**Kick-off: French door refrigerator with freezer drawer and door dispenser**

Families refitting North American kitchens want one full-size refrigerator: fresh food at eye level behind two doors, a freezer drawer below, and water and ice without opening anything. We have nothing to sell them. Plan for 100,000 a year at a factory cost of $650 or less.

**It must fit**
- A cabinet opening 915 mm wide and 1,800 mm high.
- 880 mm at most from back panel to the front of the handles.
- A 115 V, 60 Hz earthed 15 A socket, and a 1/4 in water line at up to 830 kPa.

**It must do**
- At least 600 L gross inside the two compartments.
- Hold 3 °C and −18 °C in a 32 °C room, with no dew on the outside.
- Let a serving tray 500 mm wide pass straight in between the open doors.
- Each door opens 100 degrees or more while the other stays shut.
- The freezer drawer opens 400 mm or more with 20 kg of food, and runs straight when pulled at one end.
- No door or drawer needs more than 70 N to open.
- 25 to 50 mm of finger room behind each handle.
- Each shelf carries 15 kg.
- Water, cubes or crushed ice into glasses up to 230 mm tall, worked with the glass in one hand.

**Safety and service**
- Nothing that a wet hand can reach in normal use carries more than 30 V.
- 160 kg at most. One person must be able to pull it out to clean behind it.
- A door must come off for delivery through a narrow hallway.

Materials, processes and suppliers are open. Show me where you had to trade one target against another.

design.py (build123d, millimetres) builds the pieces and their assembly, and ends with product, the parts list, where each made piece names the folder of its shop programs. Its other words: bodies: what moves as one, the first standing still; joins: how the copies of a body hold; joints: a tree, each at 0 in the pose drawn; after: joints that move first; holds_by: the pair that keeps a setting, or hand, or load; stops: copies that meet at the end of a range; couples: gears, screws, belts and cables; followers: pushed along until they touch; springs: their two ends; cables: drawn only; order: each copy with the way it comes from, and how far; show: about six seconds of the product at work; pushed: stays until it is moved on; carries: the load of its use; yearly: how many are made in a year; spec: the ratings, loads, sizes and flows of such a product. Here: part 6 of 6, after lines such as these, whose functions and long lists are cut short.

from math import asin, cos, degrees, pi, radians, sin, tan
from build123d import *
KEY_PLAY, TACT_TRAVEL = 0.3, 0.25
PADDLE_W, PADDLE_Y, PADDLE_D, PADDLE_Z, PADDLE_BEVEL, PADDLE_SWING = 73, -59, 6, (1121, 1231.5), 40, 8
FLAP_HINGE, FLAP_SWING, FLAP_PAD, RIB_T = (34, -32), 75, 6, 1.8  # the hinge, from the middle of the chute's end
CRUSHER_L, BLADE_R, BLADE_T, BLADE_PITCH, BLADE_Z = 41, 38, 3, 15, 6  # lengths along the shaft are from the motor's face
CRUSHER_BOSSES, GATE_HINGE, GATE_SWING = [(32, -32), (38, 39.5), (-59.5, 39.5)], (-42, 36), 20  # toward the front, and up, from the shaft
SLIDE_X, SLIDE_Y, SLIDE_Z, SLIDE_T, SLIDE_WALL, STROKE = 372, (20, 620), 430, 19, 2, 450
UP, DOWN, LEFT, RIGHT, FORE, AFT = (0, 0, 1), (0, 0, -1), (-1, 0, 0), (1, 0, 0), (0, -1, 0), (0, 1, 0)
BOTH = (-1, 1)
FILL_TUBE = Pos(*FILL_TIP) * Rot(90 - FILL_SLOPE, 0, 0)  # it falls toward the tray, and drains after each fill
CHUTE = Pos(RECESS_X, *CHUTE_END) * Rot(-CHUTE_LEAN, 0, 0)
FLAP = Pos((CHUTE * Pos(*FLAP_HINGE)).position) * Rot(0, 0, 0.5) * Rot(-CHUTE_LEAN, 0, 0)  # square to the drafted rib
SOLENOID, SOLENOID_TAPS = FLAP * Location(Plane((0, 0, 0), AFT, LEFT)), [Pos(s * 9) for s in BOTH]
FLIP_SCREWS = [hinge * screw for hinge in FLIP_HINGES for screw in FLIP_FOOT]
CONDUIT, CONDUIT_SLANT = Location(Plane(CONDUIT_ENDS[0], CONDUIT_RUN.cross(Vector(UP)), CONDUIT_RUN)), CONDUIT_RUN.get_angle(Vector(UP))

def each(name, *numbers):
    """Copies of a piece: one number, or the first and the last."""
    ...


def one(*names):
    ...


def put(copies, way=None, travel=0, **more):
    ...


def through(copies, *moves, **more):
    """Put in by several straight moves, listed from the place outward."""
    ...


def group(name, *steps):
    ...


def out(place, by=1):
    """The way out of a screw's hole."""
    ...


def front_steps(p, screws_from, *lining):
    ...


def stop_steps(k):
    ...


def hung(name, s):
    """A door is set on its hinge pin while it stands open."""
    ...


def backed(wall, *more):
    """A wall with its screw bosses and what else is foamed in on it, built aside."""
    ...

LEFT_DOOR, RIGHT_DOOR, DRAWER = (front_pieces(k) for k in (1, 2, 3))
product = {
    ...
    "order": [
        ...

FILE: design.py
        group("dispenser", put("Bezel-1"), put(one("Window") + each("Lens", 1, 6), AFT, 130), put("Display-1", AFT, 130), put(each("Key", 1, 6), AFT, 130),
              group("keys", put("Key board-1"), *[put([f"Tact switch-{k}", f"Tact button-{k}"], FORE, 10) for k in range(1, 7)]), put("@keys", AFT, 130), put(each("Key board screw", 1, 6), AFT, 130),
              put(one("Flap solenoid", "Solenoid shaft"), out(SOLENOID, -1), 90), put(each("Solenoid screw", 1, 2), out(SOLENOID), 20),
              group("flap", put("Chute flap-1"), put("Flap pad-1", out(FLAP), 20)), through("@flap", out(SOLENOID, 16), (0, 130, 0)),
              through("Funnel-1", (0, 0, -4), (0, -100, 0)), put("Spout-1", DOWN, 80),
              put(["Paddle switch-1", "Switch plunger-4"], FORE, 150)),
        group("left door", *front_steps(LEFT_DOOR, RIGHT,
                                        backed("Dispenser case", put("Conduit-1", out(CONDUIT), 30)), through("@Dispenser case", (5, 0, 0), (0, 150, 0)),
                                        backed("Left liner", put(each("Port sleeve", 1, 2), LEFT, 50), put("Fill tube-1", out(FILL_TUBE), 60), put("Fill heater-1", out(FILL_TUBE), 30)),
                                        put("@Left liner", AFT, 100), put("Chute-1", out(CHUTE), 190)), *stop_steps(1),
              put("Door valve-1", FORE, 150), put(each("Door valve screw", 1, 2), FORE, 150),
              put("@dispenser", FORE, 160), put(each("Bezel screw", 1, 3), FORE, 140), put("Paddle spring-1", FORE, 130), put("Paddle-1", FORE, 130),
              *[through(f"Paddle pin-{k + 1}", (30 * s, 0, 0), (0, -100, 0)) for k, s in enumerate(BOTH)], put("Drip tray-1", FORE, 140), put("Drip grille-1", UP, 20),
              group("ice works", put("Ice frame-1"), put(one("Auger gearbox", "Auger motor", "Motor tags", "Motor shaft"), RIGHT, 40), put(each("Motor washer", 1, 4), LEFT, 20), put(each("Motor screw", 1, 4), LEFT, 20),
                    put(one("Gate solenoid", "Gate shaft"), RIGHT, 40), put(each("Solenoid screw", 3, 4), LEFT, 20), put("Cube gate-1", LEFT, 40), put("Crusher blade-1", LEFT, 50),
                    *[put(copy, LEFT, 50) for k in (1, 2) for copy in (f"Blade spacer-{2 * k - 1}", f"Fixed blade-{k}", f"Blade spacer-{2 * k}", f"Crusher blade-{k + 1}")],
                    put("Blade nut-1", LEFT, 20), through("Crusher housing-1", (-CRUSHER_L - 6, 0, 0), (0, 0, 250)), put(each("Crusher screw", 1, 3), RIGHT, 40)),
              put("Temperature sensor-4", AFT, 150), put("@ice works", AFT, 150), put("Icemaker-1", AFT, 150), put(each("Ice frame screw", 1, 3), AFT, 150),
              group("ice bin", put("Ice bin-1"), group("auger", put("Auger-1"), put("Auger wheel-1", RIGHT, 30), put("Auger clip-2", RIGHT, 20)), put("@auger", RIGHT, 240), put("Auger clip-1", LEFT, 10)),
              through("@ice bin", (-10, 0, 0), (0, 0, 7), (0, 200, 0)), put(one("Ice hinge", "Strike disc"), AFT, 100), put(each("Ice hinge screw", 1, 2), AFT, 100),
              group("ice door", put("Ice cover-1"), put(one("Ice lining", "Ice magnet"), FORE, 130), put("Ice hinge pin-1", DOWN, 20), put("Ice hinge pin-2", UP, 20)),
              through("@ice door", (0, 0, 6), (0, 130, 0)), through("Ice hinge-2", (0, 0, 6), (0, 130, 0)), put(each("Ice hinge screw", 3, 4), AFT, 130),
              put(each("Flip hinge", 1, 2), AFT, 210), put(each("Flip hinge screw", 1, 4), out(FLIP_SCREWS[0]), 60)),
        group("right door", *front_steps(RIGHT_DOOR, RIGHT, put("Right liner-1", AFT, 100)), *stop_steps(2), through(each("Door bin", 1, 4), (0, 0, 12), (0, 130, 0))),
        group("flip mullion", put("Flip mullion-1"), put(one("Flip core", "Flip spring"), FORE, 30), put("Guide pin-1", UP, 30),
              group("flip face", put("Flip face-1"), put("Mullion heater-1", AFT, 10)), put("@flip face", FORE, 30)),
        hung("left", -1), through("@flip mullion", (60, 0, 0), (0, -200, 0)), through(each("Flip hinge pin", 1, 2), (0, 0, -11), (0, 25, 0), (150, 0, 0), (0, -250, 0)), hung("right", 1),
        *[step for k in (1, 2) for step in (group(f"top hinge {k}", put(f"Top hinge-{k}"), put(f"Top pivot-{k}", DOWN, 20)), put(f"@top hinge {k}", UP, 30))],
        put(each("Hinge bolt", 5, 8) + each("Pivot bush", 1, 2) + one("Door plug", "Water union"), UP, 40), put(one("Left hinge cover", "Right hinge cover"), UP, 40), put(each("Hinge cover screw", 1, 2), UP, 60),
        put("Rear cover-1", AFT, 20), put(each("Upper rear screw", 1, 3) + each("Lower rear screw", 1, 3), AFT, 30), put(["Cord bush-1", "Grommet-5"], AFT, 20), put("Plug-1", AFT, 60),
    ],
    "show": [
        {"move": {"key 6": KEY_PLAY + TACT_TRAVEL, "paddle": PADDLE_SWING, "flap": FLAP_SWING, "cube gate": GATE_SWING, "auger drive": 360}, "seconds": 1},
        {"move": {"key 6": 0, "paddle": 0, "flap": 0, "cube gate": 0}, "seconds": 0.4},
        {"move": {"right door": 110}, "light": True, "seconds": 0.8},
        {"move": {"left door": 110, "fan 1": 720, "fan 2": 720, "ice fan": 720}, "seconds": 0.8},
        {"move": {"crisper 2": 200, "ice door": 90}, "seconds": 0.6},
        {"move": {"crisper 2": 0, "ice door": 0}, "seconds": 0.4},
        {"move": {"drawer": STROKE}, "seconds": 1},
        {"move": {"drawer": 0, "left door": 0}, "seconds": 1},
        {"move": {"right door": 0}, "light": False, "seconds": 0.7},
    ],
    "carries": [{"on": [f"Shelf glass-{k}"], "newtons": 150} for k in range(1, 5)] + [{"on": ["Basket-1"], "newtons": 250}, {"on": ["Door bin-1"], "newtons": 40}],
    "spec": {"size": [908, 875, 1772], "volts": 115, "watts": 450, "hot": {"Defrost heater-1": 350, "Mullion heater-1": 40, "Fill heater-1": 40},
             "work": [{"drive": "paddle", "by": "hand", "out": "switch 4", "travel": 5}]},
}
